A plant that builds large, flat workpieces moves them between work stations several times a shift. At each station the workpiece lies on a stand that is open underneath. The plant needs an automated transfer cart with a lift platform. It drives under the workpiece, lifts it clear, carries it to the next stand and sets it down. It must run without rails or cables in the floor, among people on foot.

The raised load must stay up when power fails, and must not drop if a lifting part wears out. Two people must be able to push a dead cart away. Controls and lift adjustment must be reachable with a workpiece aboard. The supports must take the plant's own locators, which use M8 screws and 10 mm pins.

| Item | Target or limit |
|---|---|
| Yearly volume | 30 carts |
| Payload | 1,000 kg, its centre up to 200 mm from the cart's middle and 500 mm above the supports |
| Workpiece underside on the stand | 700 mm above the floor |
| Gap when driving under | at least 15 mm |
| Lift clear of the stand | at least 35 mm, within 6 s |
| Supports reach out over | at least 1,500 x 1,000 mm |
| Overall length and width | at most 1,900 x 1,250 mm |
| Empty mass | 600 kg |
| Speed, loaded | at least 0.9 m/s |
| Braking distance from full speed | at most 0.6 m |
| Floor | dry, smooth concrete; humps and dips to 10 mm |
| Clearance under the cart | at least 25 mm |
| Duty | 8 h on one charge, moving half the time |
| Plant chargers | 48 V |
| Safety | ISO 3691-4, driverless industrial trucks |

## Design

**What the brief asks of the structure**

The pieces add up to 687 kg: chassis 341, rockers 52, drive wheels 16, beams 22, castors 14, platform and fixture 242. I therefore size for 1,690 kg loaded. The payload's 200 mm offset loads single corners well above an even share:

- One support plate: 9.81/4 x 1.63 = 4.0 kN.
- One lift screw: 9.81/4 x 2.12 + 0.6 = 5.8 kN.
- One running-gear pivot: 3.9 kN even share + 2.0 offset + 0.9 braking, about 7 kN.

**1. Keeping the drive wheels pressed down**

Six wheels on a rigid frame would leave the drive wheels hanging over a dip. Sprung drive wheels are the usual cure. To stop at 1 m/s² with a grip of only 0.25, their springs must press with 1,690/0.25 = 6.8 kN. That is the whole weight of the empty cart.

I use linked levers instead. On each side a rocker carries the rear castor and the drive wheel, and a beam carries the front castor. The beam's tail bears on the rocker's nose through a cam follower. Measured to the castors' swivel axes, the lever lengths give each drive wheel 39 to 43 per cent of its side's load, wherever the payload sits lengthwise. A 10 mm dip tilts the 635 mm rocker by 0.9°; buffers stop it at 3°.

The rocker is 25 mm S355 and the beam 20 mm. The rocker is thicker because the wheel stands outboard and twists it. The follower is crowned for the same reason.

**2. Grip and drive**

With the payload 200 mm to one side, the weight's centre moves by 118 mm. The wheels' load on each side stands 353 mm from the middle on average, so the light side carries 0.5 - 118/706 = 0.33 of the weight. A stop at 1 m/s² then asks for 0.5/(9.81 x 0.39 x 0.33) = 0.40, and about 0.42 once braking shifts load along the cart. In a curve I estimate that the same stop would ask for 0.47. Polyurethane on dry concrete gives 0.5 to 0.6, so the margin is thin. In curves the controller therefore holds the cart to 0.7 m/s and brakes at 0.5 m/s²: 0.7²/(2 x 0.5) = 0.49 m.

Accelerating at 0.5 m/s² against 2.5 per cent rolling resistance takes (845 + 414)/2 x 0.1 = 63 N m a wheel. A 3.2 N m servo through 30:1 gives 3.2 x 30 x 0.9 = 86 N m, at about 1.0 m/s. The reducer's output flange runs in taper roller bearings and carries the wheel directly. The wheels stand at mid-length, so the cart turns on the spot.

**3. Lifting 12 kN from four corners**

A scissor lift with 700 mm arms folded to 150 mm needs 12.2/tan 12.4° = 55 kN of thrust, and fills the middle of the cart. Four Tr 32 x 6 screws carry the load directly. Their lead angle is 3.8°, so they hold without power.

Four motors would need synchronising, so one motor and one toothed belt turn all four screws. The screws need 12,200 x 0.006/(2π x 0.35) = 33 N m together. The 3.5 N m servo through 20:1 gives 3.5 x 20 x 0.85 = 59.5 N m. The belt pulls 33/0.051 = 650 N of its 1,700 N.

The worst bronze nut sees 5,800/(π x 29 x 3 x 7) = 3 MPa. A safety nut runs unloaded 3 mm below each lift nut. A switch trips when that gap has closed by 1 mm, and then allows lowering only.

Keyless locking assemblies hold the pulleys at any angle, so the nuts can be set to one height after the belt is tensioned. A hexagon under each thread takes a flat 22 mm spanner; without it a screw could be turned only from its top, with the platform off. Four 30 mm columns in linear bushes take the side forces. At 312 N each over 118 mm, a column sees 14 MPa.

A 10 mm hump under an end castor raises the plates' ends by about 10 mm, and a dip lowers them as much. At 680 mm the lowered supports would keep only 10 mm from the workpiece on a hump, so spacer blocks of 23 mm hold them at 673 mm. From there a stroke of 70 mm, less 10 mm for a dip and 10 mm for droop, would lift only 70 - 27 - 20 = 23 mm clear. The stroke is therefore 85 mm.

**4. A short path from screw to pivot**

The screws stand at x = ±400 and the pivots at ±390, so little load travels along the chassis. Two 5 mm webs run end to end almost under the screws. Ribs beside each pivot lead its load into web and deck. The base plate's underside lies 30 mm above the floor.

**5. Supports beyond the platform**

One steel plate of 1,710 x 1,130 x 10 mm would weigh 152 kg. Four aluminium plates of 530 x 370 x 10 mm weigh 21 kg, and their steel arms, ties, posts and feet another 35 kg. With 4.0 kN at a plate's outer end, 320 mm from the posts, and two thirds of the moment in one post, that post sees 853,000/6,750 = 126 MPa. Just beyond the tie's horn, an arm sees 4,000 x 170 x 2/3/2,930 = 155 MPa. S355 takes both. A centre beam level with the plates catches a sagging workpiece.

**6. Reaching the inside under a load**

The lift tubes and columns pass through the top, so a one-piece lid could not come off with the platform in place. I split it. A centre panel stays round them, and the outer cover slides out to the right under the lowered platform after four screws. Battery, drives, fuses and grease nipples sit behind a rear door and three side covers.

**7. Cables and hoses**

Each rocker's motor cables make a slack loop. Wiring crosses the deck under the belt, so the belt lifts off with the wiring in place. Eight hoses bring grease from one panel to the four lift nuts and four pivots.

**Making 30 a year**

- Chassis and running gear: mostly laser-cut S355, welded. Critical holes and seats are machined after welding. The deck is 10 mm, faced to 8 where the lift stands.
- Covers: 1.5 mm DC01, laser-cut, bent or rolled. The shell is two blanks, to fit 3 m sheet.
- Platform and fixture: sawn tube and bar with laser-cut plate. The frames are welded, the support plates screwed on.
- Screws, nuts, housings, guide pedestals and bushes: turned. Each pedestal is one piece, so its bore is square to its sole.
- Bought: servos, reducers, castors, tyres, bearings, belt, battery, scanners, safety edges and controls.

**Assembly**

1. Weld, machine and coat the chassis.
2. Build rockers and beams on the bench; lower them in, couple them, add the wheels.
3. Fit control tray, screw units, guides and lift gearmotor.
4. Lay and tension the belt, set the nuts to a gauge, lock the pulleys, add the nut tubes.
5. Fit the power panel and wiring, then shell, bumper, scanners and centre panel.
6. Hoist on platform, fixture and columns as one.
7. Slide on the cover, slide in the battery, tighten the platform's screws after one stroke, close the doors.

**Check against the brief**

| Target | Verdict |
|---|---|
| Payload 1,000 kg | Not shown as a whole: posts, arms, nuts and columns are calculated; the fixture's 10 mm base, rockers, beams and welds must be too, before a proof load is tested |
| Gap driving under | Met with 700 - 673 = 27 mm on level floor, and 27 - 10 = 17 mm with an end castor on a 10 mm hump. Missed if the other end stands in a dip too: 17 - 4 = 13 mm; this needs lower spacer blocks and a longer, faster stroke |
| Lift clear | To be tested: 85 - 27 = 58 mm on level floor, less about 10 mm estimated droop at a plate's end; 85 - 27 - 20 = 38 mm with an end castor in a 10 mm dip, but 34 mm, a miss, if the other end stands on a hump too: the longer stroke must cover this; droop to be measured |
| Lift time | To be tested: 85/15 = 5.7 s, plus starting and stopping |
| Support reach | Met: 1,710 x 1,130 mm |
| Length, width | Met: 1,710 x 1,130 mm; bumper 1,676 x 1,076 mm |
| Empty mass 600 kg | Missed: about 690 kg; will the plant take it, or pay for a lighter chassis and fixture? |
| Speed | Met: 1.0 m/s; 0.7 m/s in curves |
| Braking distance | 1.0²/(2 x 1) = 0.5 m; grip to be tested |
| Humps and dips | Met for the drive wheels: under 2° of 3°, even with a hump beside a dip; a castor may unload on a twisted floor, and what that leaves against tipping must be calculated |
| Floor clearance | Met: 30 mm, apart from the flexible earthing strap |
| 8 h duty | To be tested: about 0.43 kW x 8 h = 3.4 of 4.8 kWh |
| 48 V charging | Met in voltage; the chargers must suit the pack and its pilot line |
| No rails or floor cables | Met: laser scanners, a gyro and a camera for floor codes guide it |
| ISO 3691-4 | To be tested: two 275° scanners, edges all round, two stop buttons. The support plates reach 17 mm past the edges at the ends and 27 mm at the sides, so the scanners must stop the cart first. Missed for a person lying down: the scanners look out 384 to 414 mm up, over the standard's 200 mm test body, and must be set lower |
| Holds without power; worn nut | Met: lead angle 3.8° against a friction angle of 6.9° at an efficiency of 0.35, motor brake; safety nuts |
| Pushing a dead cart | Missed with the platform pressed against a workpiece on its stand; otherwise the key switch opens both wheel brakes, push force to be tested |
| Access under load | Met for controls and belt tensioners: sliding cover. Resetting the nuts' heights with the platform up and the load propped is to be tested: 102 + 85 - 95 = 92 mm stay free between safety nut and pulley, where the locking assembly's key needs about 30 mm, but the left screws stand close to the power panel |
| Locators | Met: M8 threads and 10 mm holes in every plate |

Weak spots and their cures:

- The lift has no hand drive, so a cart that dies with its platform up stays up. Pressed against a workpiece on its stand, it cannot be pushed away: the lift needs an outside crank and a brake release. How the crank reaches the belt under a load, and how the lift's brake is opened without power, has still to be worked out.
- A load on the tips of one end's plates alone tips the cart at about 583 x 390/465 = 490 kg. Workpieces must lie on all four plates. A sensor in each plate must block the lift unless all four see the workpiece. Its range, its place among the plant's locators and its cable from the moving platform have still to be worked out.

Not yet in the model below:

- Holding up release: sensors, crank with its brake release, lower scanners, lower spacer blocks with the longer stroke, and mass until the plant answers.

design.py (build123d, millimetres) builds the pieces and their assembly, and ends with product, the parts list, where each made piece names the folder of its shop programs. Its other words: bodies: what moves as one, the first standing still; joins: how the copies of a body hold; joints: a tree, each at 0 in the pose drawn; stops: copies that meet at the end of a range; loops: pins that close a linkage; couples: gears, screws, belts and cables; rolls: how it runs on the floor; cables: drawn only; order: each copy with the way it comes from, and how far; show: about six seconds of the product at work; along: threaded on before the wire is fixed; carries: the load of its use; yearly: how many are made in a year; spec: the ratings, loads, sizes and flows of such a product; drives: what moves each axis; tools: tool points with their payload. Part 1 of 5:

FILE: design.py
"""Automated transfer cart: two drive wheels and four castors on coupled rockers, a four-screw lift and a workpiece fixture."""

import math
from functools import cache

from build123d import *


SIDES = (-1, 1)
QUARTERS = [(sx, sy) for sx in SIDES for sy in SIDES]


def four(x, y):
    return [(sx * x, sy * y) for sx, sy in QUARTERS]


def ring(diameter, count, start=0):
    turns = [math.radians(start + 360 * k / count) for k in range(count)]
    return [(diameter / 2 * math.cos(t), diameter / 2 * math.sin(t)) for t in turns]


def groove(diameter, root, ends):
    return [(diameter, ends[0]), (root, ends[0]), (root, ends[1]), (diameter, ends[1])]


# Metric threads: pitch, tap drill and clearance hole
PITCH = {3: 0.5, 4: 0.7, 5: 0.8, 6: 1, 8: 1.25, 10: 1.5, 12: 1.75}
CORE = {3: 2.5, 4: 3.3, 5: 4.2, 6: 5, 8: 6.8, 10: 8.5, 12: 10.2}
CLEAR = {3: 3.4, 4: 4.5, 5: 5.5, 6: 6.6, 8: 9, 10: 11, 12: 13.5}
THREAD_DEPTH = {5: 13, 8: 18, 10: 18}
CLINCH_HOLE, RIVET_HOLE, RIVET_L = {4: 5.4, 5: 6.4}, {5: 7, 6: 9}, {5: 12, 6: 15}  # clinch nuts and blind rivet nuts
PLAIN_WASHER = 1.6  # ISO 7089
MIDDLE = [(0, 0)]
PANEL_HOLE = 22.3  # IEC 60947-5-1 push buttons
DOWEL = 6

# Body
BODY_L, BODY_W, BODY_R, SKIN = 1600, 1000, 75, 1.5
SHEET = 2  # the galvanised pieces inside
END_X, SIDE_Y = BODY_L / 2, BODY_W / 2
CORNER_X, CORNER_Y = END_X - BODY_R, SIDE_Y - BODY_R
SHELL_Z, LEDGE_Z, RIM_Z, COVER_Z = 55, 375, 440, 515
CORNER_SEAM = 0.2
SEAM_X, SEAM_Y = 710, -420  # the shell's two butt welds, in the left side and the rear, ground flush
SHELL_PLAY, SHELL_HOLE, SHIM = 3.5, 10, 30  # between shell and sills, packed at each screw
KEY_NOTCH = (90, 33)  # behind each side bumper: a key reaches the wheel screws through it
WAIST_X, WAIST_Y, SOFFIT_LAP = 730, 420, 15
# The top cover laps over a centre panel, which stays round the tubes and columns. With four screws out of its left rim it slides off
# to the right, under the lowered platform
CENTRE_X, CENTRE_Y, CENTRE_LIP, CENTRE_EAR, COVER_LAP, COVER_GAP = 480, -265, 15, 35, 25, 2
RIM_SCREWS = [(s * (CENTRE_X + 20), z) for s in SIDES for z in (455, 483)]
RIM_SLOT_X, RIM_SLOT_Z, RIM_SLOT = (-550, -325, 325, 550), 470, (20, 6)
STRIP_Z, STRIP_SLOT, LENS_H, LED_H, LED_T = 235, 22, 14, 32, 8
LONG_STRIP = (-690, 375)
CORNER_STRIP_X, CORNER_STRIP_Y = 550, 270
RECESS_X, RECESS_Z, RECESS, RECESS_DEPTH = 465, 220, 100, 25
SOCKET_BODY, SOCKET_HOLES = 44, four(32, 28)
SCANNER_X, SCANNER_Y, SCANNER_Z, SCANNER_D = 735, 435, 290, 112
SCANNER_GAP, SCANNER_NOTCH, NOTCH_Z = 70, 23, 368
SCANNER_HOLES = ring(80, 4)
KEYPAD_Z, KEYPAD_W, KEYPAD_H, EYE_Z, EYE_D = 320, 36, 40, 355, 16
SIGHT_SLOT, SIGHT_HOLE = (680, 270), (-380, 270)  # in the side and the end, beside each scanner
SHELF_T, SHELF_GAP, SCANNER_POST, SCANNER_POST_AT = 6, 12, (20, 45), (728, -425)
LEVEL_HOLES, PULL_HOLES = [(-85, -30), (-85, 30), (-135, 0)], [(-102, -12), (-102, 12)]
PULL_HOLE, SHELF_WASHER, SCANNER_ROOM = 9, 3, 66  # the shelf shifts by 1.5 each way, to centre the scanner in the ledge
SPEAKER_Y, SPEAKER_Z, SPEAKER_HOLES = -230, 315, four(29, 37)
GRILLE_D, GRILLE_PITCH, GRILLE_HOLE = 56, 6.5, 3
BUZZER_Y, BUZZER_Z, BUZZER_HOLES = 230, 280, [(-28, 0), (28, 0)]
STOP_Y, STOP_Z = 330, 320
EARTH_Y, EARTH_Z = -280, 110
DOOR, DOOR_Z, DOOR_HOLES = (450, 258), 233, [(s * 235, z) for s in SIDES for z in (-100, 0, 100)]  # the battery's opening in the rear
SERVICE, SERVICE_X, SERVICE_Z, SERVICE_HOLES = (320, 96), (-270, 110, 490), 312, four(170, 30)  # three openings in the left side
LAP = (20, 8)  # of a door or cover over its opening
REAR_Z, ISOLATOR_Y, RESET_Y, ANTENNA_Y, RELEASE_Z = 310, 290, -275, -385, 265
SCREEN_BODY, SCREEN_HOLES, ISOLATOR_BODY, ISOLATOR_HOLES = (122, 78), four(68, 40), 46, four(26, 26)

# Bumper
BUMPER_Z, BUMPER_H, BUMPER_DEPTH, BUMPER_NOSE = 74, 38, 38, 17
JOINT_X, JOINT_GAP = 630, 3
CHANNEL_DEPTH, CHANNEL_BACK, CHANNEL_WALL, CHANNEL_MOUTH, CHANNEL_HOLE = 9, 2.5, 2, 22, 6.5
SIDE_SCREW_X, END_SCREW_Y, LEG_SCREW_X = (-560, -270, -150, 150, 270, 560), (-330, -110, 110, 330), 680
EDGE_LEAD_X, EDGE_LEAD_Y, EDGE_LEAD, BUSH_CLEAR = 610, 408, 7, 8
BRACKET_W, BRACKET_H, BRACKET_OUT, BRACKET_T, BRACKET_PITCH, BRACKET_SCREW_H = 52, 18, 24, 1.5, 36, 12
JOINT_PLATE_T = 2

# Chassis
BASE_Z, BASE_T, BASE_X, BASE_Y = 30, 8, 755, 455
FLOOR_Z = BASE_Z + BASE_T
DECK_Z, DECK_T, DECK_X, DECK_Y = 230, 8, 476, 250
DECK_STOCK, SEAT_X = 2, 215  # beyond SEAT_X the welded deck is milled down to DECK_Z, to seat the lift
DECK_TOP = DECK_Z + DECK_STOCK
WEB_T, WEB_Y, END_PLATE_T = 5, 190, 4
WEB_H = DECK_Z - DECK_T - FLOOR_Z
SILL, SILL_WALL, SILL_Z, END_SILL_L = 40, 2, 50, 790
SIDE_SILL_L, SIDE_SILL_X = 600, 415  # two a side: the drive wheel comes out between them
LUG_X, LUG_T = (-530, -360, -190, 190, 360, 530), 6
HATCH_X, HATCH_STEP, HATCH_Y = (-440, 464), 320, (88, 66)
COVER_POSTS, COVER_POST = four(170, 165), 16
PIVOT_RIB_X, PIVOT_RIB_T, PIVOT_RIB_TOE, PIVOT_RIB_KNEE, PIVOT_RIB_TIP, SNIPE = 72, 8, 36, 295, 410, 8
RIB_SLOT_Y, RIB_SLOT_Z, RIB_SLOT = 228, 130, (70, 24)  # for hoses and cables
CASTOR_WELL, CAMERA_WELL, WHEEL_WELL, NOSE_WELL = 216, 60, 106, (210, 300)
STRAP_Z = 70

# Running gear
WHEEL_D, WHEEL_W, WHEEL_Y = 200, 60, 400
AXLE_Z = WHEEL_D / 2
RIM_D, RIM_BORE, HUB_WEB, HUB_PILOT, WHEEL_HOLES = 160, 140, (20, 35), 40, ring(66, 6)
# The body stands on four pivots, beside the four lift screws. On each side a rocker carries the rear castor and the drive wheel, and a
# beam the front castor; the beam's tail bears on the rocker's nose. So each drive wheel keeps 41 per cent of its side's load, however
# floor, payload or braking share that between front and rear. With the payload anywhere in its range a stop at 1 m/s2 asks for a grip
# of 0.42 at most. It would ask for 0.47 in a curve taken at 0.3 m/s2, so there the controller keeps to 0.7 m/s and brakes at 0.5 m/s2.
# In a stop a castor bears 0.5 to 4.8 kN. A side lifts only at
# 2.7 m/s2, and an end with 1,140 kg on the middle of its plates alone
ROCKER_Y, PIVOT_X, PIVOT_Z, SWING = 320, 390, 110, 3
CASTOR_X, CASTOR_H, CASTOR_D, CASTOR_W, TRAIL = 635, 150, 100, 40, 40
CASTOR_PLATE, CASTOR_PLATE_T, CASTOR_HOLES = 140, 8, four(60, 60)
ARM_T, PAD_T, ARM_BELLY, ARM_BACK = 20, 10, 25, 56
ROLLER_D, ROLLER_W, ROLLER_SIDE, STUD_D, STUD_L, STUD_THREAD, STUD_WASHER = 35, 18, 0.8, 16, 32.5, 17, 3  # cam follower KR 35
ROLLER_X, ROLLER_Z, TRACK, JAW_PLAY, JAW_LIP, ARM_GAP = 35, 206, (40, 24, 6), 0.5, 12, 5  # the roller runs 11 each way on a hard track
BEAM_Y = ROCKER_Y + ARM_T + ARM_GAP
# The drive wheel stands outboard of its rocker and twists it: the rocker's plate is thicker than the beam's, and the roller is crowned
ROCKER_T, ROLLER_CROWN = 25, 500
ROCKER_ARM_Y = BEAM_Y - ARM_T / 2 - ARM_GAP - ROCKER_T / 2
HUB_D, HUB_L, BUSH_D, BUSH_L, BUSH_FLANGE_D, BUSH_FLANGE, PIN_D, END_PLAY = 56, 70, 36, 30, 48, 3, 30, 0.5
BLOCK_T, BLOCK_FOOT, BLOCK_L, BLOCK_SCREW, BLOCK_DOWEL_DEPTH = 20, 22, 120, 47, 11
BLOCK_Y = HUB_L / 2 + BUSH_FLANGE + END_PLAY + BLOCK_T / 2
KEEPER_T, KEEPER_SLOT, KEEPER_EDGE, KEEPER_HOLES = 4, 4.5, 10, [(-16, -24), (16, -24)]
FITTING_THREAD, FITTING_L, GREASE_WAY = 10, 14, 4
BUFFER_D, BUFFER_H, BUFFER_ARM = 30, 40, 118
GUARD_Y, GUARD_W, GUARD_SPAN, GUARD_H, GUARD_FOOT = 405, 60, 246, 190, 32
GUARD_HOLES = [(sx * (GUARD_SPAN / 2 + 20), 0) for sx in SIDES]

# Gearmotors
CASE, CASE_W, MOTOR_FACE = 120, 90, 115
CASE_HOLES, LIFT_CASE_HOLES, LIFT_PILOT = four(42, 30), four(45, 45), 80
SERVO, SERVO_PILOT, SERVO_HOLES, SERVO_SHAFT, SERVO_FLANGE = 80, 70, ring(90, 4, 45), 19, 10  # 80 mm servo face
STATOR_L, BRAKE_L, ENCODER_L = 110, 35, 25
DRIVE_RATIO, LIFT_RATIO = 30, 20

# Lift
STROKE, TRIP, OVERRUN = 85, 1, 5  # the limit switches and the hard stops lie that far beyond each end
SCREW_X, SCREW_Y, COLUMN_X = 400, 200, 270
THREAD_D, LEAD, THREAD_ROOT, NUT_BORE, NUT_ROOT, FLANK, BACKLASH = 32, 6, 25, 26, 33, 15, 0.3  # Tr 32 x 6, ISO 2904
HOUSING_D, HOUSING_FLANGE, HOUSING_HOLES, HOUSING_DOWELS = 100, 12, ring(82, 4, 45), ring(82, 2, 90)
SCREW_FOOT, LOCKNUT_TOP, COLLAR_Z, PULLEY_Z, SHOULDER_Z, RELIEF = 3, 11, 51, 57, 97, 10  # above the deck
JOURNAL_D, LOWER_D, LOWER_W, LOWER_CONE, LOWER_CUP = 20, 47, 15.25, 14, 12  # taper roller bearing 30204, ISO 355
NECK_D, UPPER_D, UPPER_W, UPPER_CONE, UPPER_CUP = 25, 52, 16.25, 15, 13  # taper roller bearing 30205, ISO 355
LOWER_SEAT, UPPER_SEAT = LOCKNUT_TOP + LOWER_W, COLLAR_Z - UPPER_W
BOSS_D, HOUSING_BORE, SEAL_W = 66, 41, 4
LOCK_RELIEF_D, COLLAR_D, SEAT_D, RELIEF_D, SCREW_HEX = 18.5, 45, 40, 24.8, 22
NUT_L, NUT_D, NUT_FLANGE_D, NUT_FLANGE, NUT_HOLES = 42, 44, 80, 22, ring(68, 4, 45)
GREASE_Z = 14  # above the nut's underside: the port lies in the engaged thread at every height of the lift
# A safety nut runs unloaded under each lift nut, turned by two pins that slide in it. The gap between them closes as the lift nut wears:
# a switch in its flange trips after 1 mm, and if its thread strips it drops on to the safety nut
SAFETY_L, SAFETY_FLANGE, WEAR_GAP, WEAR_SWITCH_L, WEAR_SWITCH_AT = 21, 10, 3, 42, ring(68, 2, 22.5)
NUT_PINS, NUT_PIN_L = ring(68, 2, 90), NUT_FLANGE + WEAR_GAP + SAFETY_FLANGE
SAFETY_Z = SHOULDER_Z + OVERRUN
NUT_Z = SAFETY_Z + SAFETY_L + WEAR_GAP
SCREW_TOP = NUT_Z + NUT_L + STROKE + OVERRUN
TUBE_D, TUBE_FLANGE_D, TUBE_FLANGE, SPIGOT_D, SPIGOT_H, TUBE_THREAD = 52, 86, 10, 20, 6, 14
HEAD_ROOM_D, HEAD_ROOM = 22, 10  # in a tube's roof, for the washer's screw
TUBE_HOLES = ring(38, 4, 45)[:2]  # inboard, where a key passes the support plates
WASHER_D, WASHER_T, CENTRE_HOLE = 40, 6, 5
WASHER_PIN, WASHER_PIN_L, WASHER_PIN_HOLE = 3, 12, [(9, 0)]  # keeps the upper stop from turning its screw loose
WIPER_D, WIPER_T = 72, 5
COLUMN_D, COLUMN_L, COLUMN_THREAD, SLIDER_D, SLIDER_L = 30, 250, 22, 45, 123  # LM30LUU
LEAD_IN, FLATS, FLATS_Z = 2, 24, (-19, -3)  # a spanner reaches a column's flats with the platform raised
PEDESTAL_D, PEDESTAL_BORE, PEDESTAL_L, CLIP_DOWN, CLIP_T, CLIP_SLOT, CLIP_GROOVE = 56, 42, 265, 5, 1.75, 1.85, 47.5  # DIN 472 45
PEDESTAL_FOOT, PEDESTAL_HOLES, VENT, VENT_Z = 88, ring(72, 4, 45), 4, 25
TEETH, PULLEY_D, PULLEY_W, BELT_W, BELT_BACK = 40, 100.5, 38, 30, 3.4  # HTD 8M
# A keyless locking assembly 40 x 65 holds each pulley at any angle on its screw, so that the four nuts can be set to one height
LOCK_D, LOCK_L, LOCK_SCREWS, PULLEY_PILOT = 65, 20, ring(52.5, 14), 8
IDLER_X, IDLER_Y, IDLER_D, IDLER_L = 430, 95, 72, 40
MOTOR_PLATE_X, MOTOR_PLATE_Y, MOTOR_PLATE_HOLES = (330, 478), 140, [(x, sy * 127) for x in (350, 456) for sy in SIDES]
SLIDE_X, SLIDE_W, SLIDE_T, SLIDE_SLOTS, SLIDE_TRAVEL = (-99, 17), 40, 20, (-84, -58), 10  # a socket reaches both bolts beside the idler
JACK_X, JACK_T, JACK_HOLES = 466, 20, [(0, -13), (0, 13)]
SPACER_D, SPACER_BORE = 34, 12.5
SPACER_H = PULLEY_Z + (PULLEY_W - IDLER_L) / 2 - PAD_T - SLIDE_T
SWITCH_NOSE, SWITCH_GAP, SWITCH_SET, SWITCH_T, SWITCH_FOOT, SWITCH_HOLES = 17, 2, 8, 3, 34, [(-12, 23), (12, 23)]
SWITCH_Y = TUBE_FLANGE_D / 2 + SWITCH_GAP + SWITCH_NOSE - SCREW_Y
# Each switch trips as the leading edge of a nut tube's flange reaches its axis, 0.27 s of travel before the hard stop
SWITCH_Z = [NUT_Z + NUT_FLANGE - TRIP, NUT_Z + NUT_FLANGE + TUBE_FLANGE + STROKE + TRIP]

# Platform
PLATFORM_L, PLATFORM_W, PLATFORM_Z, PLATFORM_T = 1130, 850, 555, 3
FRAME_W, FRAME_H, FRAME_WALL, CROSS_X = 50, 30, 2, 335
FRAME_Z = PLATFORM_Z - PLATFORM_T
BEARER_W, BEARER_T, BEARER_BORE, BEARER_CLAMPS = 50, FRAME_H, 11, [(-100, 0), (100, 0)]  # the weldment is bolted down here for milling
# Each nut tube finds its place on its screw, and each column in its bush, by that much each way before it is clamped
FLOAT, TUBE_SINK, COLUMN_SINK = 1, 16, 20
TUBE_HOLE, COLUMN_HOLE, SPIGOT_SEAT = (size + 2 * FLOAT for size in (8, 10, SPIGOT_D))
BEARER_Z, FACING, FACING_W = FRAME_Z - BEARER_T, 1, 60  # the seats of tubes and columns are milled that deep after welding
FACED_Z = BEARER_Z + FACING
PLATFORM_HOLES = four(540, 400) + four(480, 400) + four(540, 330)
BLOCK = (90, 45, 23)
SIDE_BLOCK_Y, END_BLOCK_X, END_BLOCK_Y = 390, 535, 210
BLOCK_SCREW_HOLE, BLOCK_DOWEL_HOLE = [(-28, 0)], [(28, 0)]

# Fixture
FIXTURE, FIXTURE_T = 1130, 10
BAY_X, BAY_Y, TONGUE_X, TONGUE_Y = 380, 160, 475, 40  # the base is cut back between the tables, round the centre beam's posts
EYE_THREADS, EDGE_HOLES, EDGE_HOLE = four(235, 535), four(370, 535) + four(440, 535), 7  # four M10 eye bolts hoist platform and fixture
BLOCK_THREAD, FIXTURE_SINK, FIXTURE_DOWEL, FIXTURE_DOWEL_DEPTH, DOWEL_CLEAR = 24, 22.4, 10, 16, 10.5
FIXTURE_Z = PLATFORM_Z + BLOCK[2] + FIXTURE_T
TABLE_L, TABLE_W, TABLE_T, TABLE_X, TABLE_Y, TABLE_Z = 530, 370, 10, 590, 380, 673
TABLE_SINK_D, TABLE_SINK, TABLE_PIN = 11, 6.5, 10
TABLE_SCREWS = [(x, sy * 150) for x in (-240, -50, 50, 240) for sy in SIDES]
TABLE_THREADS = four(180, 140) + four(110, 140) + [(0, y) for y in (-65, -45, 45, 65)]
TABLE_PINS = [(-230, y) for y in (-70, -40, 40, 70)] + [(-250, y) for y in (-55, 55)]
TABLE_BORES = {24: [(-70, -110), (-70, 110)], 18: [(-110, 0), (175, 0)]}
TABLE_LINE_X, TABLE_LINE, TABLE_LINE_DEPTH = 200, 2, 0.5  # a fine groove across each plate, near its outer end
RAIL_W, RAIL_H, RAIL_WALL = 50, 25, 3
TIE_W, TIE_WAIST, HORN_L, HORN_TIP = 40, 20, 150, 6
RAIL_Z = TABLE_Z - TABLE_T - RAIL_H
POST_X, POST_Y, POST, FOOT = -55, 105, (30, 45), (60, 270, 10)
POST_HOLES = [(0, -10), (0, 10)]  # the screws pass the foot and draw each post down on it
BEAM_L, BEAM_W, CAP_T, BEAM_TUBE, BEAM_WALL, BEAM_POST, BEAM_POST_X = 950, 55, 12, 50, 3, 50, 445
BRIDGE_Y, BRIDGE_L, BRIDGE_W, BRIDGE_Z, BRIDGE_LEG, BRIDGE_R = 375, 250, 60, 668, 20, 6
REST_Y, REST, REST_H = 120, 45, 55
STOP_BLOCK_AT, STOP_BLOCK, STOP_BLOCK_HOLES = (-175, -215), (45, 16, 18), [(-13, 0), (13, 0)]
LEG_HOLES = [(-14, 0), (14, 0)]

# Electrics
BATTERY, BATTERY_Z, BATTERY_STEP, BATTERY_SHELF_T = (274, 370, 240), 108, (70, 50), 4
BATTERY_X = BATTERY[0] / 2 - BASE_X
BATTERY_PLATE, BATTERY_PLATE_Z, BATTERY_PLATE_HOLES, BATTERY_HOLES = (440, 44), 195, four(210, 11), [(-120, 0), (120, 0)]
# The power panel stands outside the belt and faces the left side's openings; places on it are x and z
TAB_T, PANEL_X, PANEL_Y, PANEL_Z, PANEL_FOOT, PANEL_TOE, PANEL_LIP = 3, (-430, 380), 271, (240, 385), 420, 222, 327
PANEL_FEET = [(x, 236) for x in (-195, -65, 65, 195)]
DRIVE, DRIVE_AT, DRIVE_HOLES = (150, 44, 100), [(270, 332), (-90, 332), (270, 272)], [(-84, 0), (84, 0)]
CONTACTOR_AT, CONTACTOR_HOLES = [(-260, 272), (-260, 332)], [(-34, 0), (34, 0)]
FUSE_AT, FUSE_HOLES, BUS_AT, BUS_HOLES = (-365, 342), [(-52, 0), (52, 0)], (88, 335), [(-70, 0), (70, 0)]
CONTROL_FUSE_AT, PRECHARGE_AT, RESISTOR_HOLES = (-365, 303), (-365, 270), [(-30, 0), (30, 0)]
NIPPLES = [(x, 276) for x in (-205, -185, -145, -125, -20, -40, 0, 20)]  # four lift nuts and four pivots
DUCT, DUCT_PITCH, DUCT_L, DUCT_AT, DUCT_HOLES = 50, 25, 240, (-90, -118), [(-90, 0), (90, 0)]
SIGNAL_DUCT_L, SIGNAL_DUCT_AT, SIGNAL_DUCT_HOLES = 790, (sum(PANEL_X) / 2, 299), [(-350, 0), (0, 0), (350, 0)]
GROMMET, GROMMET_X, GROMMET_Z = 40, (60, 130), 266  # cables cross the deck at this height, under the belt
CABLE_PLATE_L, CABLE_PLATE_Z, CABLE_PLATE_FEET = 140, 296, [(x, -236) for x in GROMMET_X]
CAMERA_SPAN, CAMERA_H, CAMERA_HOLES, CAMERA_FEET = 116, 76, [(0, -18), (0, 18)], [(-74, 0), (74, 0)]
TRAY_X, TRAY_L, TRAY_W, TRAY_LIP = 613, 262, 770, 16
TRAY_LUG, TRAY_LUG_H, TRAY_HOLE, TRAY_WASHER = 16, 30, 8, 2  # the tray lies free on four lugs, and shifts by 1.5 each way on its screws
TRAY_SCREWS = four(118, WEB_Y - TRAY_LUG / 2)
TRAY_Z = FLOOR_Z + WEB_H + 4
COMPUTER_AT, COMPUTER, COMPUTER_HOLES = (-10, 295), (180, 130, 60), four(70, 73)
CONVERTER_AT, CONVERTER, CONVERTER_HOLES = (-10, -235), (160, 96, 38), four(60, 56)
RELEASE_AT, RELEASE, RELEASE_HOLES = (-65, -80), (70, 100, 60), [(0, -58), (0, 58)]
DIN_X, DIN_Y, DIN_L, DIN_HOLES = 60, 32, 346, [(0, -140), (0, 0), (0, 140)]
MODULES = {"Radio": (-116, 32, 90), "Network switch": (-78, 36, 90), "Main controller": (-6, 100, 75), "Safety controller": (90, 84, 100),
           "Terminal block": (166, 60, 45)}
BOARD_AT, BOARD, BOARD_HOLES, STANDOFF_H = (-70, 60), (70, 100, 1.6), four(30, 45), 10
BOARD_PLUGS = {"right side": (-28, -31), "right corner": (-28, -18), "left corner": (-28, 18), "left side": (-28, 31), "control": (28, -29),
               "supply": (28, 31)}

# Screws by their job: standard, size, length. All are class 8.8; from M5 up they are set with medium threadlocker
SCREWS = {
    "Wheel screw": ("ISO4762", 10, 30), "Reducer screw": ("ISO4762", 10, 25), "Servo screw": ("ISO4762", 5, 20),
    "Castor screw": ("ISO4762", 10, 20), "Block screw": ("ISO4762", 8, 30), "Keeper screw": ("ISO4762", 6, 16),
    "Guard screw": ("ISO4762", 5, 10), "Housing screw": ("ISO4762", 8, 20), "Nut screw": ("ISO4762", 6, 25),
    "Washer screw": ("ISO4762", 10, 20), "Pedestal screw": ("ISO4762", 8, 20), "Lift reducer screw": ("ISO4762", 8, 25),
    "Motor plate screw": ("ISO4762", 8, 20), "Slide bolt": ("ISO4017", 8, 30), "Idler screw": ("ISO4762", 12, 80),
    "Jack screw": ("ISO4017", 8, 45), "Jack block screw": ("ISO4762", 6, 30), "Pulley screw": ("ISO4762", 10, 20),
    "Tube screw": ("ISO4762", 8, 30), "Column screw": ("ISO4762", 10, 35), "Fixture screw": ("ISO10642", 10, 30),
    "Table screw": ("ISO4762", 6, 20), "Foot screw": ("ISO4762", 10, 35), "Leg screw": ("ISO4762", 8, 25),
    "Stop block screw": ("ISO4762", 5, 25), "Cover screw": ("ISO7380", 5, 12), "Channel screw": ("ISO7380", 5, 20),
    "Bracket screw": ("ISO7380", 4, 6), "Shelf screw": ("ISO4762", 6, 30), "Scanner screw": ("ISO4762", 4, 12),
    "Sounder screw": ("ISO7380", 3, 8), "Socket screw": ("ISO4762", 4, 10), "Panel screw": ("ISO7380", 4, 10),
    "Earth screw": ("ISO7380", 5, 10), "Deck screw": ("ISO4762", 5, 12), "Battery screw": ("ISO4762", 6, 12),
    "Battery plate screw": ("ISO4762", 5, 10), "Camera screw": ("ISO4762", 4, 8), "Camera bracket screw": ("ISO4762", 5, 10),
    "Tray screw": ("ISO4762", 5, 12), "Unit screw": ("ISO4762", 4, 8), "Rail screw": ("ISO7380", 4, 6),
    "Board screw": ("ISO7380", 3, 6), "Strap screw": ("ISO4762", 6, 10), "Seat screw": ("ISO4762", 8, 20),
    "Level screw": ("ISO4026", 6, 25), "Door screw": ("ISO7380", 4, 8), "Power screw": ("ISO4762", 5, 8),
}
CAP_HEAD = {3: 5.5, 4: 7, 5: 8.5, 6: 10, 8: 13, 10: 16, 12: 18}
KEY = {3: 2.5, 4: 3, 5: 4, 6: 5, 8: 6, 10: 8, 12: 10}

# Turned outlines: diameter, height and, where there is one, the chamfer
EDGE, CHAMFER, PLAY, BUSH_PRESS, BEARING_PRESS, TYRE_PRESS = 0.5, 1, 0.05, 0.05, 0.02, 0.16
BUSH_BORE = PIN_D + BUSH_PRESS  # it closes to the pin's size in the hub
WHEEL_HUB = [(RIM_BORE, 0, CHAMFER), (RIM_D, 0, CHAMFER), (RIM_D, WHEEL_W, CHAMFER), (RIM_BORE, WHEEL_W, CHAMFER), (RIM_BORE, HUB_WEB[1]),
             (HUB_PILOT, HUB_WEB[1], EDGE), (HUB_PILOT, HUB_WEB[0], CHAMFER), (RIM_BORE, HUB_WEB[0])]
PIVOT_HUB = [(BUSH_D, -HUB_L / 2, CHAMFER), (HUB_D, -HUB_L / 2, CHAMFER), (HUB_D, HUB_L / 2, CHAMFER), (BUSH_D, HUB_L / 2, CHAMFER)]
PIVOT_BUSH = [(BUSH_BORE, -BUSH_L, EDGE), (BUSH_D + BUSH_PRESS, -BUSH_L, CHAMFER), (BUSH_D + BUSH_PRESS, 0), (BUSH_FLANGE_D, 0),
              (BUSH_FLANGE_D, BUSH_FLANGE, EDGE), (BUSH_BORE, BUSH_FLANGE, EDGE)]
PIN_SLOT = BLOCK_Y + BLOCK_T / 2
PIN_ENDS = (-PIN_SLOT - 2, PIN_SLOT + 12)
PIVOT_PIN = [(0, PIN_ENDS[0]), (PIN_D - PLAY, PIN_ENDS[0], CHAMFER), (PIN_D - PLAY, PIN_ENDS[1], CHAMFER), (0, PIN_ENDS[1])]
HOUSING_H = PULLEY_Z - 1
SCREW_HOUSING = [(LOWER_D + 1, 0, EDGE), (HOUSING_D, 0, EDGE), (HOUSING_D, HOUSING_FLANGE, EDGE), (BOSS_D, HOUSING_FLANGE), (BOSS_D, HOUSING_H, CHAMFER),
                 (UPPER_D - BEARING_PRESS, HOUSING_H, CHAMFER), (UPPER_D - BEARING_PRESS, UPPER_SEAT), (HOUSING_BORE, UPPER_SEAT),
                 (HOUSING_BORE, LOWER_SEAT),
                 (LOWER_D - BEARING_PRESS, LOWER_SEAT), (LOWER_D - BEARING_PRESS, LOCKNUT_TOP + 2), (LOWER_D + 1, LOCKNUT_TOP + 1)]
LOCK_RELIEF, THREAD_RELIEF = (LOCKNUT_TOP + 0.5, LOCKNUT_TOP + 3), (SHOULDER_Z, SHOULDER_Z + RELIEF)
LIFT_SCREW = [(0, SCREW_FOOT), (JOURNAL_D, SCREW_FOOT, CHAMFER), *groove(JOURNAL_D, LOCK_RELIEF_D, LOCK_RELIEF), (JOURNAL_D, UPPER_SEAT - 2),
              (NECK_D + BEARING_PRESS, UPPER_SEAT - 2, CHAMFER), (NECK_D + BEARING_PRESS, COLLAR_Z), (COLLAR_D, COLLAR_Z, EDGE),
              (COLLAR_D, PULLEY_Z, EDGE), (SEAT_D, PULLEY_Z), (SEAT_D, SHOULDER_Z, CHAMFER), *groove(THREAD_D, RELIEF_D, THREAD_RELIEF)[1:],
              (THREAD_D, SCREW_TOP, CHAMFER), (0, SCREW_TOP)]
LIFT_NUT = [(NUT_BORE, 0), (NUT_FLANGE_D, 0, EDGE), (NUT_FLANGE_D, NUT_FLANGE, EDGE), (NUT_D - PLAY, NUT_FLANGE), (NUT_D - PLAY, NUT_L, CHAMFER),
            (NUT_BORE, NUT_L)]
SAFETY_HUB = SAFETY_L - SAFETY_FLANGE
SAFETY_NUT = [(NUT_BORE, 0), (NUT_D, 0, EDGE), (NUT_D, SAFETY_HUB), (NUT_FLANGE_D, SAFETY_HUB, EDGE), (NUT_FLANGE_D, SAFETY_L, EDGE),
              (NUT_BORE, SAFETY_L)]
TUBE_L = FACED_Z - DECK_Z - NUT_Z - NUT_FLANGE
TUBE_BORE_L = SCREW_TOP + WASHER_T + OVERRUN + 1 - NUT_Z - NUT_FLANGE
NUT_TUBE = [(NUT_D, 0, CHAMFER), (TUBE_FLANGE_D, 0, EDGE), (TUBE_FLANGE_D, TUBE_FLANGE, EDGE), (TUBE_D, TUBE_FLANGE), (TUBE_D, TUBE_L, CHAMFER),
            (SPIGOT_D, TUBE_L), (SPIGOT_D, TUBE_L + SPIGOT_H, LEAD_IN), (CENTRE_HOLE, TUBE_L + SPIGOT_H),
            (0, TUBE_L + SPIGOT_H - CENTRE_HOLE / 2), (0, TUBE_BORE_L + HEAD_ROOM), (HEAD_ROOM_D, TUBE_BORE_L + HEAD_ROOM),
            (HEAD_ROOM_D, TUBE_BORE_L), (NUT_D, TUBE_BORE_L)]
STOP_WASHER = [(CLEAR[10], 0), (WASHER_D, 0, EDGE), (WASHER_D, WASHER_T, EDGE), (CLEAR[10], WASHER_T)]
GUIDE_COLUMN = [(0, -COLUMN_L), (COLUMN_D, -COLUMN_L, LEAD_IN), (COLUMN_D, 0, EDGE), (0, 0)]
CLIP_Z = PEDESTAL_L - CLIP_DOWN
CLIP_SEAT = (CLIP_Z + CLIP_SLOT, CLIP_Z)
GUIDE_PEDESTAL = [(PEDESTAL_BORE, 0), (PEDESTAL_FOOT, 0, EDGE), (PEDESTAL_FOOT, PAD_T, EDGE), (PEDESTAL_D, PAD_T),
                  (PEDESTAL_D, PEDESTAL_L, CHAMFER), (SLIDER_D, PEDESTAL_L, CHAMFER),
                  *groove(SLIDER_D, CLIP_GROOVE, CLIP_SEAT), (SLIDER_D, CLIP_Z - SLIDER_L), (PEDESTAL_BORE, CLIP_Z - SLIDER_L)]
IDLER_SPACER = [(SPACER_BORE, 0), (SPACER_D, 0, EDGE), (SPACER_D, SPACER_H, EDGE), (SPACER_BORE, SPACER_H)]


# Shared features

UP = (Align.CENTER, Align.CENTER, Align.MIN)
DOWN = (Align.CENTER, Align.CENTER, Align.MAX)


def corners(outline):
    """A turned outline as (radius, height) points, with its chamfers."""
    points, out = [Vector(p[0] / 2, p[1]) for p in outline], []
    for k, (here, row) in enumerate(zip(points, outline)):
        nearby = (points[k - 1], points[(k + 1) % len(points)])
        out += [here + (other - here).normalized() * row[2] for other in nearby] if len(row) > 2 else [here]
    return [(round(p.X, 4), round(p.Y, 4)) for p in out]


def half_section(outline):
    with BuildSketch(Plane.XZ) as section:
        with BuildLine():
            Polyline(*corners(outline), close=True)
        make_face()
    return section.sketch


def disc(outer, bore, z0, z1):
    return half_section([(bore, z0), (outer, z0), (outer, z1), (bore, z1)])


def at_height(points, z):
    return [(x, y, z) for x, y in points]


def shifted(points, origins):
    return [(x + ox, y + oy) for ox, oy in origins for x, y in points]


def in_plan(places, points):
    """Where points of a piece lie, seen from above, at each of its places."""
    return [(round(p.X, 3), round(p.Y, 3)) for place in places for x, y in points for p in [(place * Pos(x, y)).position]]


def holes(points, diameter):
    """Through holes in the open sketch."""
    with Locations(*points):
        Circle(diameter / 2, mode=Mode.SUBTRACT)


def drilled(plane, points, diameter, depth):
    """Holes that go from a plane into the open part, against the plane's normal."""
    with Locations(plane), Locations(*points):
        Cylinder(diameter / 2, depth, align=DOWN, mode=Mode.SUBTRACT)


def tapped(plane, points, size, depth):
    drilled(plane, points, size, depth)
    drilled(plane, points, CORE[size], depth + 3 * PITCH[size])


def chamfered(plane, points, diameter):
    with Locations(plane), Locations(*points):
        Cone(diameter / 2, diameter / 2 + EDGE, EDGE, align=DOWN, mode=Mode.SUBTRACT)


def rivet_holes(plane, points, size, wall):
    drilled(plane, points, RIVET_HOLE[size], wall)
    chamfered(plane, points, RIVET_HOLE[size])


def top(z):
    return Plane.XY.offset(z)


def under(z):
    return Plane((0, 0, z), x_dir=(1, 0, 0), z_dir=(0, 0, -1))


def rounded_outline(points, radius, mode=Mode.ADD):
    """A polygon in the open sketch; a point's third number is its own corner radius."""
    face = Polygon(*[p[:2] for p in points], align=None, mode=Mode.PRIVATE).face()
    for p in points:
        if r := (p[2] if len(p) > 2 else radius):
            face = face.fillet_2d(r, [face.vertices().sort_by_distance((p[0], p[1], 0))[0]])
    add(face, mode=mode)


def folded(plane, points, thickness, radius):
    """The section of a strip that is bent along a middle line, with that inside radius."""
    with BuildSketch(plane) as section:
        with BuildLine():
            FilletPolyline(*points, radius=radius + thickness / 2)
        trace(line_width=thickness)
    return section.sketch


def box_section(plane, width, height, wall):
    with BuildSketch(plane) as section:
        RectangleRounded(width, height, 2 * wall)
        RectangleRounded(width - 2 * wall, height - 2 * wall, wall, mode=Mode.SUBTRACT)
    return section.sketch


def box_tube(length, width, height, wall):
    """Rectangular tube along x, EN 10219."""
    with BuildPart() as tube:
        extrude(box_section(Plane.YZ, width, height, wall), length / 2, both=True)
    return tube.part


def body_outline(offset):
    return RectangleRounded(BODY_L + 2 * offset, BODY_W + 2 * offset, BODY_R + offset, mode=Mode.PRIVATE)


def body_band(inner, outer, z0, z1):
    """A ring that follows the body's outline between two offsets."""
    with BuildPart() as band:
        with BuildSketch(top(z0)):
            add(body_outline(outer))
            add(body_outline(inner), mode=Mode.SUBTRACT)
        extrude(amount=z1 - z0)
    return band.part


# The body's four faces, seen from outside, and the middles of the right front and left rear corners
FRONT = Plane((END_X, 0, 0), x_dir=(0, 1, 0), z_dir=(1, 0, 0))
REAR = Plane((-END_X, 0, 0), x_dir=(0, -1, 0), z_dir=(-1, 0, 0))
RIGHT = Plane((0, -SIDE_Y, 0), x_dir=(1, 0, 0), z_dir=(0, -1, 0))
LEFT = Plane((0, SIDE_Y, 0), x_dir=(-1, 0, 0), z_dir=(0, 1, 0))
HALF_TURNS = [Rot(0, 0, 0), Rot(0, 0, 180)]
SLANT = BODY_R * math.cos(math.radians(45))
CORNERS = [Plane((s * (CORNER_X + SLANT), -s * (CORNER_Y + SLANT), 0), x_dir=(s, s, 0), z_dir=(s, -s, 0)) for s in (1, -1)]


# Covers

def corner_strip(height, inner, outer):
    """A round-ended strip that wraps the right front corner, centred on z = 0."""
    with BuildPart() as strip:
        add(body_band(inner, outer, -height / 2, height / 2))
        with Locations((CORNER_STRIP_X, -CORNER_STRIP_Y)):
            Box(BODY_W, BODY_W, height, align=(Align.MIN, Align.MAX, Align.CENTER), mode=Mode.INTERSECT)
        for face, along in ((RIGHT, CORNER_STRIP_X), (FRONT, -CORNER_STRIP_Y)):
            with BuildSketch(face.offset(inner)), Locations((along, 0)):
                Circle(height / 2)
            extrude(amount=outer - inner)
    return strip.part


def long_strip(height, inner, outer):
    with BuildPart() as strip:
        with BuildSketch(RIGHT.offset(inner)), Locations((sum(LONG_STRIP) / 2, 0)):
            SlotCenterToCenter(LONG_STRIP[1] - LONG_STRIP[0], height)
        extrude(amount=outer - inner)
    return strip.part


STRIP_PLACES = [Pos(0, 0, STRIP_Z), Pos(0, 0, STRIP_Z) * Rot(180, 0, 0)]
GRILLE = [(u, v) for j in range(-5, 6) for i in range(-5, 6)
          if math.hypot(u := GRILLE_PITCH * (i + j % 2 / 2), v := GRILLE_PITCH * j * math.sin(math.radians(60))) <= (GRILLE_D - GRILLE_HOLE) / 2]
BRACKET_Z = BUMPER_Z + BUMPER_H / 2
BRACKET_EYES = [(s * BRACKET_PITCH / 2, BRACKET_SCREW_H) for s in SIDES]
BRACKET_HOLES = shifted(BRACKET_EYES, [(s * JOINT_X, BRACKET_Z) for s in SIDES])
SIDE_CHANNEL_HOLES = [(x, BUMPER_Z) for x in (-LEG_SCREW_X, *SIDE_SCREW_X, LEG_SCREW_X)]
END_CHANNEL_HOLES = [(y, BUMPER_Z) for y in END_SCREW_Y]
SOUNDER_HOLES = shifted(SPEAKER_HOLES, [(SPEAKER_Y, SPEAKER_Z)]) + shifted(BUZZER_HOLES, [(BUZZER_Y, BUZZER_Z)])
ISOLATOR_SCREWS, SCREEN_SCREWS = shifted(ISOLATOR_HOLES, [(-ISOLATOR_Y, REAR_Z)]), shifted(SCREEN_HOLES, [(0, REAR_Z)])
SERVICE_AT = [(-x, SERVICE_Z) for x in SERVICE_X]
DOOR_SCREWS, SERVICE_SCREWS = shifted(DOOR_HOLES, [(0, DOOR_Z)]), shifted(SERVICE_HOLES, SERVICE_AT)


def keypad_outline(plane, width, height):
    """A shield: square shoulders and a rounded chin."""
    with BuildSketch(plane) as shield:
        w, h = width / 2, height / 2
        rounded_outline([(-w, KEYPAD_Z - h, 14), (w, KEYPAD_Z - h, 14), (w, KEYPAD_Z + h), (-w, KEYPAD_Z + h)], 3)
    return shield.sketch


@cache
def shell_band():
    with BuildPart() as shell:
        add(body_band(-SKIN, 0, SHELL_Z, LEDGE_Z - SKIN))
        for place in STRIP_PLACES:
            add([place * corner_strip(STRIP_SLOT, -SKIN - 1, 1), place * long_strip(STRIP_SLOT, -SKIN - 1, 1)], mode=Mode.SUBTRACT)
        for turn, corner in zip(HALF_TURNS, CORNERS):
            with Locations(turn), Locations((SCANNER_X - SCANNER_NOTCH, SCANNER_NOTCH - SCANNER_Y, NOTCH_Z)):
                Box(200, 200, 20, align=(Align.MIN, Align.MAX, Align.MIN), mode=Mode.SUBTRACT)
            loft([keypad_outline(corner.offset(-depth), KEYPAD_W * (1 - depth / BODY_R), KEYPAD_H) for depth in (-3, 7)], mode=Mode.SUBTRACT)
            drilled(corner, [(0, EYE_Z)], EYE_D, 10)
        for side in (RIGHT, LEFT):
            drilled(side, SIDE_CHANNEL_HOLES, SHELL_HOLE, SKIN)
            drilled(side, BRACKET_HOLES, CLINCH_HOLE[4], SKIN)
            drilled(side, [(EDGE_LEAD_X, BUMPER_Z)], SHELL_HOLE, SKIN)
            with BuildSketch(side), Locations(SIGHT_SLOT):
                SlotOverall(12, CLEAR[4])
            with BuildSketch(side), Locations((0, SHELL_Z)):
                RectangleRounded(KEY_NOTCH[0], 2 * KEY_NOTCH[1], 6)
            extrude(amount=-SKIN, mode=Mode.SUBTRACT)
        for end in (FRONT, REAR):
            drilled(end, END_CHANNEL_HOLES, SHELL_HOLE, SKIN)
            drilled(end, [(-EDGE_LEAD_Y, BUMPER_Z)], SHELL_HOLE, SKIN)
            drilled(end, [SIGHT_HOLE], CLEAR[4], SKIN)
            drilled(end, [(STOP_Y, STOP_Z)], PANEL_HOLE, SKIN)
        drilled(FRONT, shifted(GRILLE, [(SPEAKER_Y, SPEAKER_Z)]), GRILLE_HOLE, SKIN)
        drilled(FRONT, SOUNDER_HOLES, CLEAR[3], SKIN)
        drilled(FRONT, [(EARTH_Y, EARTH_Z)], CLINCH_HOLE[5], SKIN)
        with BuildSketch(RIGHT), Locations((RECESS_X, RECESS_Z)):
            RectangleRounded(RECESS, RECESS, 1)
        extrude(amount=-SKIN, mode=Mode.SUBTRACT)
        for face, middles, size, screws in ((REAR, [(0, DOOR_Z)], DOOR, DOOR_SCREWS + ISOLATOR_SCREWS), (LEFT, SERVICE_AT, SERVICE, SERVICE_SCREWS)):
            with BuildSketch(face), Locations(*middles):
                RectangleRounded(*size, 4)
            extrude(amount=-SKIN, mode=Mode.SUBTRACT)
            drilled(face, screws, CLINCH_HOLE[4], SKIN)
        drilled(REAR, [(-ISOLATOR_Y, REAR_Z)], ISOLATOR_BODY + 1, SKIN)
        drilled(REAR, [(-RESET_Y, REAR_Z), (-RESET_Y, RELEASE_Z), (-ANTENNA_Y, REAR_Z)], PANEL_HOLE, SKIN)
    return shell.part


def shell_blank(mode):
    """Left side and rear are one blank, the rest is the other: both fit a sheet of 3 m."""
    with BuildPart() as blank:
        add(shell_band())
        with Locations((SEAM_X, SEAM_Y)):
            Box(BODY_L, BODY_W, LEDGE_Z, align=(Align.MAX, Align.MIN, Align.MIN), mode=mode)
    return blank.part


def make_shell():
    return shell_blank(Mode.SUBTRACT)


def make_rear_shell():
    return shell_blank(Mode.INTERSECT)


def lid(opening, screws):
    """A sheet that is screwed over an opening."""
    with BuildPart() as sheet:
        with BuildSketch():
            RectangleRounded(*[side + 2 * lap for side, lap in zip(opening, LAP)], 6)
            holes(screws, CLEAR[4])
        extrude(amount=SKIN)
    return sheet.part


def make_service_cover():
    return lid(SERVICE, SERVICE_HOLES)


def make_battery_door():
    screen = (0, REAR_Z - DOOR_Z)
    with BuildPart() as door:
        add(lid(DOOR, DOOR_HOLES))
        with BuildSketch(), Locations(screen):
            RectangleRounded(SCREEN_BODY[0] + 1, SCREEN_BODY[1] + 1, 1)
        extrude(amount=SKIN, mode=Mode.SUBTRACT)
        drilled(top(SKIN), shifted(SCREEN_HOLES, [screen]), CLINCH_HOLE[4], SKIN)
    return door.part


def make_ledge():
    """The shell's top, from one scanner round the right rear corner to the other."""
    with BuildPart() as ledge:
        with BuildSketch() as plan:
            add(body_outline(0))
            Rectangle(2 * (WAIST_X - 6), 2 * (WAIST_Y - 6), mode=Mode.SUBTRACT)
            for turn in HALF_TURNS:
                with Locations(turn), Locations((SCANNER_X, -SCANNER_Y)):
                    Circle(SCANNER_ROOM, mode=Mode.SUBTRACT)
                    with Locations((-SCANNER_NOTCH, SCANNER_NOTCH)):
                        Rectangle(200, 200, align=(Align.MIN, Align.MAX), mode=Mode.SUBTRACT)
            add(plan.faces().sort_by(Axis.Y)[0], mode=Mode.REPLACE)
        extrude(amount=-SKIN)
    return ledge.part


def make_waist_wall():
    x, y = WAIST_X - SKIN / 2, WAIST_Y - SKIN / 2
    with BuildPart() as wall:
        extrude(folded(Plane.XY, [(SCANNER_X - SCANNER_GAP, -y), (-x, -y), (-x, SCANNER_Y - SCANNER_GAP)], SKIN, SKIN), RIM_Z - LEDGE_Z, dir=(0, 0, 1))
    return wall.part


def tray(length, width, height, flange_l, flange_w, t=SKIN):
    """A sheet with its outer face on z = 0 and four flanges folded down."""
    with BuildPart() as part:
        for plane, span, run in ((Plane.XZ, length, flange_w), (Plane.YZ, width, flange_l)):
            edge = span / 2 - t / 2
            extrude(folded(plane, [(-edge, -height), (-edge, -t / 2), (edge, -t / 2), (edge, -height)], t, t), run / 2, both=True)
    return part.part


def make_recess_box():
    with BuildPart() as box:
        add(tray(RECESS + 2 * SKIN, RECESS + 2 * SKIN, RECESS_DEPTH, RECESS - 2 * SKIN, RECESS - 2 * SKIN))
        with BuildSketch():
            RectangleRounded(SOCKET_BODY + 1, SOCKET_BODY + 1, 1)
        extrude(amount=-SKIN, mode=Mode.SUBTRACT)
        drilled(Plane.XY, SOCKET_HOLES, CLEAR[4], SKIN)
    return box.part


FROM_Y = (Align.CENTER, Align.MIN)


def rim_slots(side, places, z):
    with BuildSketch(side) as slots, Locations(*[(x, RIM_SLOT_Z - z) for x in places]):
        SlotOverall(*RIM_SLOT, rotation=90)
    return slots.sketch


def make_top_cover():
    with BuildPart() as cover:
        add(tray(BODY_L, BODY_W, COVER_Z - RIM_Z, 2 * (CORNER_X - SKIN), 2 * (CORNER_Y - SKIN)))
        with BuildSketch():
            add(body_outline(0))
            Rectangle(2 * CORNER_X, BODY_W, mode=Mode.SUBTRACT)
            Rectangle(BODY_L, 2 * CORNER_Y, mode=Mode.SUBTRACT)
            Rectangle(2 * CORNER_X, BODY_W - 6 * SKIN)  # bend reliefs stay open at the flanges' ends
            Rectangle(BODY_L - 6 * SKIN, 2 * CORNER_Y)
        extrude(amount=-SKIN)
        for side in (RIGHT, LEFT):
            extrude(rim_slots(side, RIM_SLOT_X, COVER_Z), -SKIN, mode=Mode.SUBTRACT)
        with BuildSketch():  # open to the left, round the centre panel
            with Locations((0, CENTRE_Y + COVER_LAP)):
                RectangleRounded(2 * (CENTRE_X - COVER_LAP), BODY_W, 10, align=FROM_Y)
            with Locations((0, SIDE_Y - 3 * SKIN)):
                Rectangle(2 * (CENTRE_X + COVER_GAP), BODY_W, align=FROM_Y)
        extrude(amount=RIM_Z - COVER_Z, mode=Mode.SUBTRACT)
        drilled(LEFT, shifted(RIM_SCREWS, [(0, -COVER_Z)]), CLINCH_HOLE[5], SKIN)
    return cover.part


CENTRE_Z = COVER_Z - SKIN

def make_centre_panel():
    """Three lips stiffen it; its fourth flange is the middle of the left rim, with an ear over the top cover at each end."""
    x, y, mid, rim, face = CENTRE_X - SKIN / 2, SIDE_Y + SKIN / 2, -SKIN / 2, RIM_Z - CENTRE_Z, LEFT.offset(SKIN)
    with BuildPart() as panel:
        across = [(CENTRE_Y - mid, -CENTRE_LIP), (CENTRE_Y - mid, mid), (y, mid), (y, rim)]
        extrude(folded(Plane.YZ, across, SKIN, SKIN), CENTRE_X - 3 * SKIN, both=True)
        along = [(-x, -CENTRE_LIP), (-x, mid), (x, mid), (x, -CENTRE_LIP)]
        extrude(folded(Plane.XZ.offset(-CENTRE_Y - 3 * SKIN), along, SKIN, SKIN), SIDE_Y - CENTRE_Y - 6 * SKIN, dir=(0, 1, 0))
        with BuildSketch(face), Locations((0, rim)):
            Rectangle(2 * (CENTRE_X + CENTRE_EAR), -rim - 3 * SKIN, align=FROM_Y)
        extrude(amount=-SKIN)
        extrude(rim_slots(face, RIM_SLOT_X[1:3], CENTRE_Z), -SKIN, mode=Mode.SUBTRACT)
        drilled(face, shifted(RIM_SCREWS, [(0, -CENTRE_Z)]), CLEAR[5], SKIN)
        drilled(Plane.XY, four(SCREW_X, SCREW_Y), TUBE_D + 6, SKIN)
        drilled(Plane.XY, PEDESTALS, COLUMN_D + 6, SKIN)
        drilled(Plane.XY, COVER_POSTS, CLEAR[5], SKIN)
    return panel.part


def make_cover_corner():
    with BuildPart() as corner:
        with BuildSketch():
            Circle(BODY_R)
            Circle(BODY_R - SKIN, mode=Mode.SUBTRACT)
            Rectangle(BODY_R, BODY_R, align=(Align.MIN, Align.MIN), mode=Mode.INTERSECT)
            with Locations((-SKIN / 2, BODY_R - SKIN / 2), (BODY_R - SKIN / 2, -SKIN / 2)):
                Rectangle(SKIN, SKIN)
        extrude(amount=COVER_Z - RIM_Z - 2 * (SKIN + CORNER_SEAM))
    return corner.part


def make_soffit():
    with BuildPart() as soffit:
        with BuildSketch():
            add(body_outline(0))
            Rectangle(2 * CORNER_X, BODY_W, mode=Mode.SUBTRACT)
            Rectangle(BODY_L, 2 * CORNER_Y, mode=Mode.SUBTRACT)
            Rectangle(2 * CORNER_X, BODY_W - 2 * SKIN)
            Rectangle(BODY_L - 2 * SKIN, 2 * CORNER_Y)
            RectangleRounded(2 * (WAIST_X - SOFFIT_LAP), 2 * (WAIST_Y - SOFFIT_LAP), 40, mode=Mode.SUBTRACT)
            Rectangle(2 * (CENTRE_X + COVER_GAP), BODY_W, align=FROM_Y, mode=Mode.SUBTRACT)
        extrude(amount=SKIN)
    return soffit.part


def make_centre_soffit():
    """Under the centre panel's rim."""
    with BuildPart() as soffit:
        with BuildSketch(), Locations((0, WAIST_Y - SOFFIT_LAP)):
            Rectangle(2 * CENTRE_X, SIDE_Y - WAIST_Y + SOFFIT_LAP, align=FROM_Y)
        extrude(amount=SKIN)
    return soffit.part


# A scanner stands on the chassis: post, seat, and a shelf that three screws level and two pull down. Seat and shelf are built about
# the scanner's axis, with their tails inboard, where a key reaches them from above

SHELF_TAIL = [(-76, 40, 6), (-96, 40, 6), (-146, 10, 6)]
SEAT_Z = SCANNER_Z - SHELF_T - SHELF_GAP
SCANNER_POST_H = SEAT_Z - SHELF_T - FLOOR_Z
SCANNER_POST_HOLES = [(y, x) for x, y in LEG_HOLES]
SEAT_HOLES = in_plan([Rot(0, 0, 45) * Pos(SCANNER_POST_AT[0] - SCANNER_X, SCANNER_POST_AT[1] + SCANNER_Y)], SCANNER_POST_HOLES)


def make_scanner_post():
    with BuildPart() as post:
        Box(*SCANNER_POST, SCANNER_POST_H, align=UP)
        tapped(top(SCANNER_POST_H), SCANNER_POST_HOLES, 8, THREAD_DEPTH[8])
    return post.part


def make_scanner_seat():
    with BuildPart() as seat:
        with BuildSketch():
            rounded_outline(mirrored([(16, 28, 6), *SHELF_TAIL]), 0)
            holes(SEAT_HOLES, CLEAR[8])
            holes(PULL_HOLES, 6)
        extrude(amount=-SHELF_T)
    return seat.part


def make_scanner_shelf():
    with BuildPart() as shelf:
        with BuildSketch():
            rounded_outline(mirrored([(50, 20, 6), (20, 50, 6), (-20, 50, 6), (-56, 21, 6), *SHELF_TAIL]), 0)
            holes(SCANNER_HOLES, CLEAR[4])
            holes(LEVEL_HOLES, 6)
            holes(PULL_HOLES, PULL_HOLE)
        extrude(amount=-SHELF_T)
    return shelf.part


def make_shim():
    """Pushed up between sill and shell, astride a screw."""
    with BuildPart() as shim:
        with BuildSketch():
            with Locations((0, SHELL_Z - BUMPER_Z)):
                Rectangle(SHIM, SHIM, align=(Align.CENTER, Align.MIN))
            with Locations((0, SHIM / 2)):
                SlotCenterToCenter(SHIM, 6, rotation=90, mode=Mode.SUBTRACT)
        extrude(amount=-SHELL_PLAY)
    return shim.part


def make_long_lens():
    return long_strip(LENS_H, -SKIN, 0)


def make_corner_lens():
    return corner_strip(LENS_H, -SKIN, 0)


def make_long_led_bar():
    return long_strip(LED_H, -SKIN - LED_T, -SKIN)


def make_corner_led_bar():
    return corner_strip(LED_H, -SKIN - LED_T, -SKIN)


# Bumper: x of a section points away from the shell

def mirrored(half):
    return half + [(p[0], -p[1], *p[2:]) for p in reversed(half)]


LIP = CHANNEL_DEPTH - CHANNEL_WALL
CHANNEL_SECTION = mirrored([(0, BUMPER_H / 2), (CHANNEL_DEPTH, BUMPER_H / 2), (CHANNEL_DEPTH, CHANNEL_MOUTH / 2), (LIP, CHANNEL_MOUTH / 2),
                            (LIP, BUMPER_H / 2 - CHANNEL_WALL), (CHANNEL_BACK, BUMPER_H / 2 - CHANNEL_WALL)])
EDGE_SECTION = mirrored([(6.5, 6), (3.5, 6), (3.5, CHANNEL_MOUTH / 2 - 1), (LIP, CHANNEL_MOUTH / 2 + 2), (LIP, CHANNEL_MOUTH / 2),
                         (CHANNEL_DEPTH, CHANNEL_MOUTH / 2), (CHANNEL_DEPTH, BUMPER_H / 2), (BUMPER_DEPTH, BUMPER_H / 2, BUMPER_NOSE)])
SIDE_BUMPER_L = 2 * JOINT_X - JOINT_GAP
LEG_X = JOINT_X + JOINT_GAP / 2


def bumper_section(points, x):
    with BuildSketch(Plane((x, -SIDE_Y, 0), x_dir=(0, -1, 0), z_dir=(-1, 0, 0))) as section:
        rounded_outline(points, 0)
    return section.sketch


def side_bumper(points):
    with BuildPart() as bar:
        extrude(bumper_section(points, -SIDE_BUMPER_L / 2), SIDE_BUMPER_L, dir=(1, 0, 0))
    return bar.part


def end_bumper(points):
    with BuildPart() as hoop:
        with BuildLine() as path:
            FilletPolyline((LEG_X, -SIDE_Y), (END_X, -SIDE_Y), (END_X, SIDE_Y), (LEG_X, SIDE_Y), radius=BODY_R)
        sweep(bumper_section(points, LEG_X), path.wire())
    return hoop.part


def make_side_channel():
    with BuildPart() as channel:
        add(side_bumper(CHANNEL_SECTION))
        drilled(RIGHT.offset(CHANNEL_BACK), [(x, 0) for x in SIDE_SCREW_X], CHANNEL_HOLE, CHANNEL_BACK)
        drilled(RIGHT.offset(CHANNEL_BACK), [(EDGE_LEAD_X, 0)], EDGE_LEAD, CHANNEL_BACK)
    return channel.part


def make_end_channel():
    with BuildPart() as channel:
        add(end_bumper(CHANNEL_SECTION))
        drilled(FRONT.offset(CHANNEL_BACK), [(y, 0) for y in END_SCREW_Y], CHANNEL_HOLE, CHANNEL_BACK)
        drilled(FRONT.offset(CHANNEL_BACK), [(-EDGE_LEAD_Y, 0)], EDGE_LEAD, CHANNEL_BACK)
        for side, x in ((RIGHT, LEG_SCREW_X), (LEFT, -LEG_SCREW_X)):
            drilled(side.offset(CHANNEL_BACK), [(x, 0)], CHANNEL_HOLE, CHANNEL_BACK)
    return channel.part


def make_side_edge():
    return side_bumper(EDGE_SECTION)


def make_end_edge():
    return end_bumper(EDGE_SECTION)


def make_joint_bracket():
    mid = BRACKET_T / 2
    with BuildPart() as bracket:
        extrude(folded(Plane.YZ, [(-mid, BRACKET_H), (-mid, mid), (-BRACKET_OUT, mid)], BRACKET_T, BRACKET_T), BRACKET_W / 2, both=True)
        drilled(Plane.XZ.offset(BRACKET_T), BRACKET_EYES, CLEAR[4], BRACKET_T)
    return bracket.part


def make_joint_plate():
    """Under a joint of the bumper, opposite its bracket."""
    with BuildPart() as plate:
        with BuildSketch():
            RectangleRounded(BRACKET_W, BRACKET_OUT, 1, align=(Align.CENTER, Align.MAX))
        extrude(amount=-JOINT_PLATE_T)
    return plate.part


# Platform

def mitred_tube(length):
    """One side of the platform's frame; its outer face lies on y = 0."""
    with BuildPart() as tube:
        with Locations((0, FRAME_W / 2)):
            add(box_tube(length, FRAME_W, FRAME_H, FRAME_WALL))
        with BuildSketch():
            Polygon((-length / 2, 0), (length / 2, 0), (length / 2 - FRAME_W, FRAME_W), (FRAME_W - length / 2, FRAME_W), align=None)
        extrude(amount=FRAME_H, both=True, mode=Mode.INTERSECT)
    return tube.part


OUTRIGGER_L = PLATFORM_W / 2 - FRAME_W - SCREW_Y - BEARER_W / 2
CROSS_TUBE_L = 2 * SCREW_Y - BEARER_W
BEARER_L = PLATFORM_L - 2 * FRAME_W
BEARER_SEATS, BEARER_COLUMNS = ([(s * x, 0) for s in SIDES] for x in (SCREW_X, COLUMN_X))
BEARER_HOLES = shifted(TUBE_HOLES, BEARER_SEATS)
BEARERS = [turn * Pos(0, -SCREW_Y, BEARER_Z) for turn in HALF_TURNS]
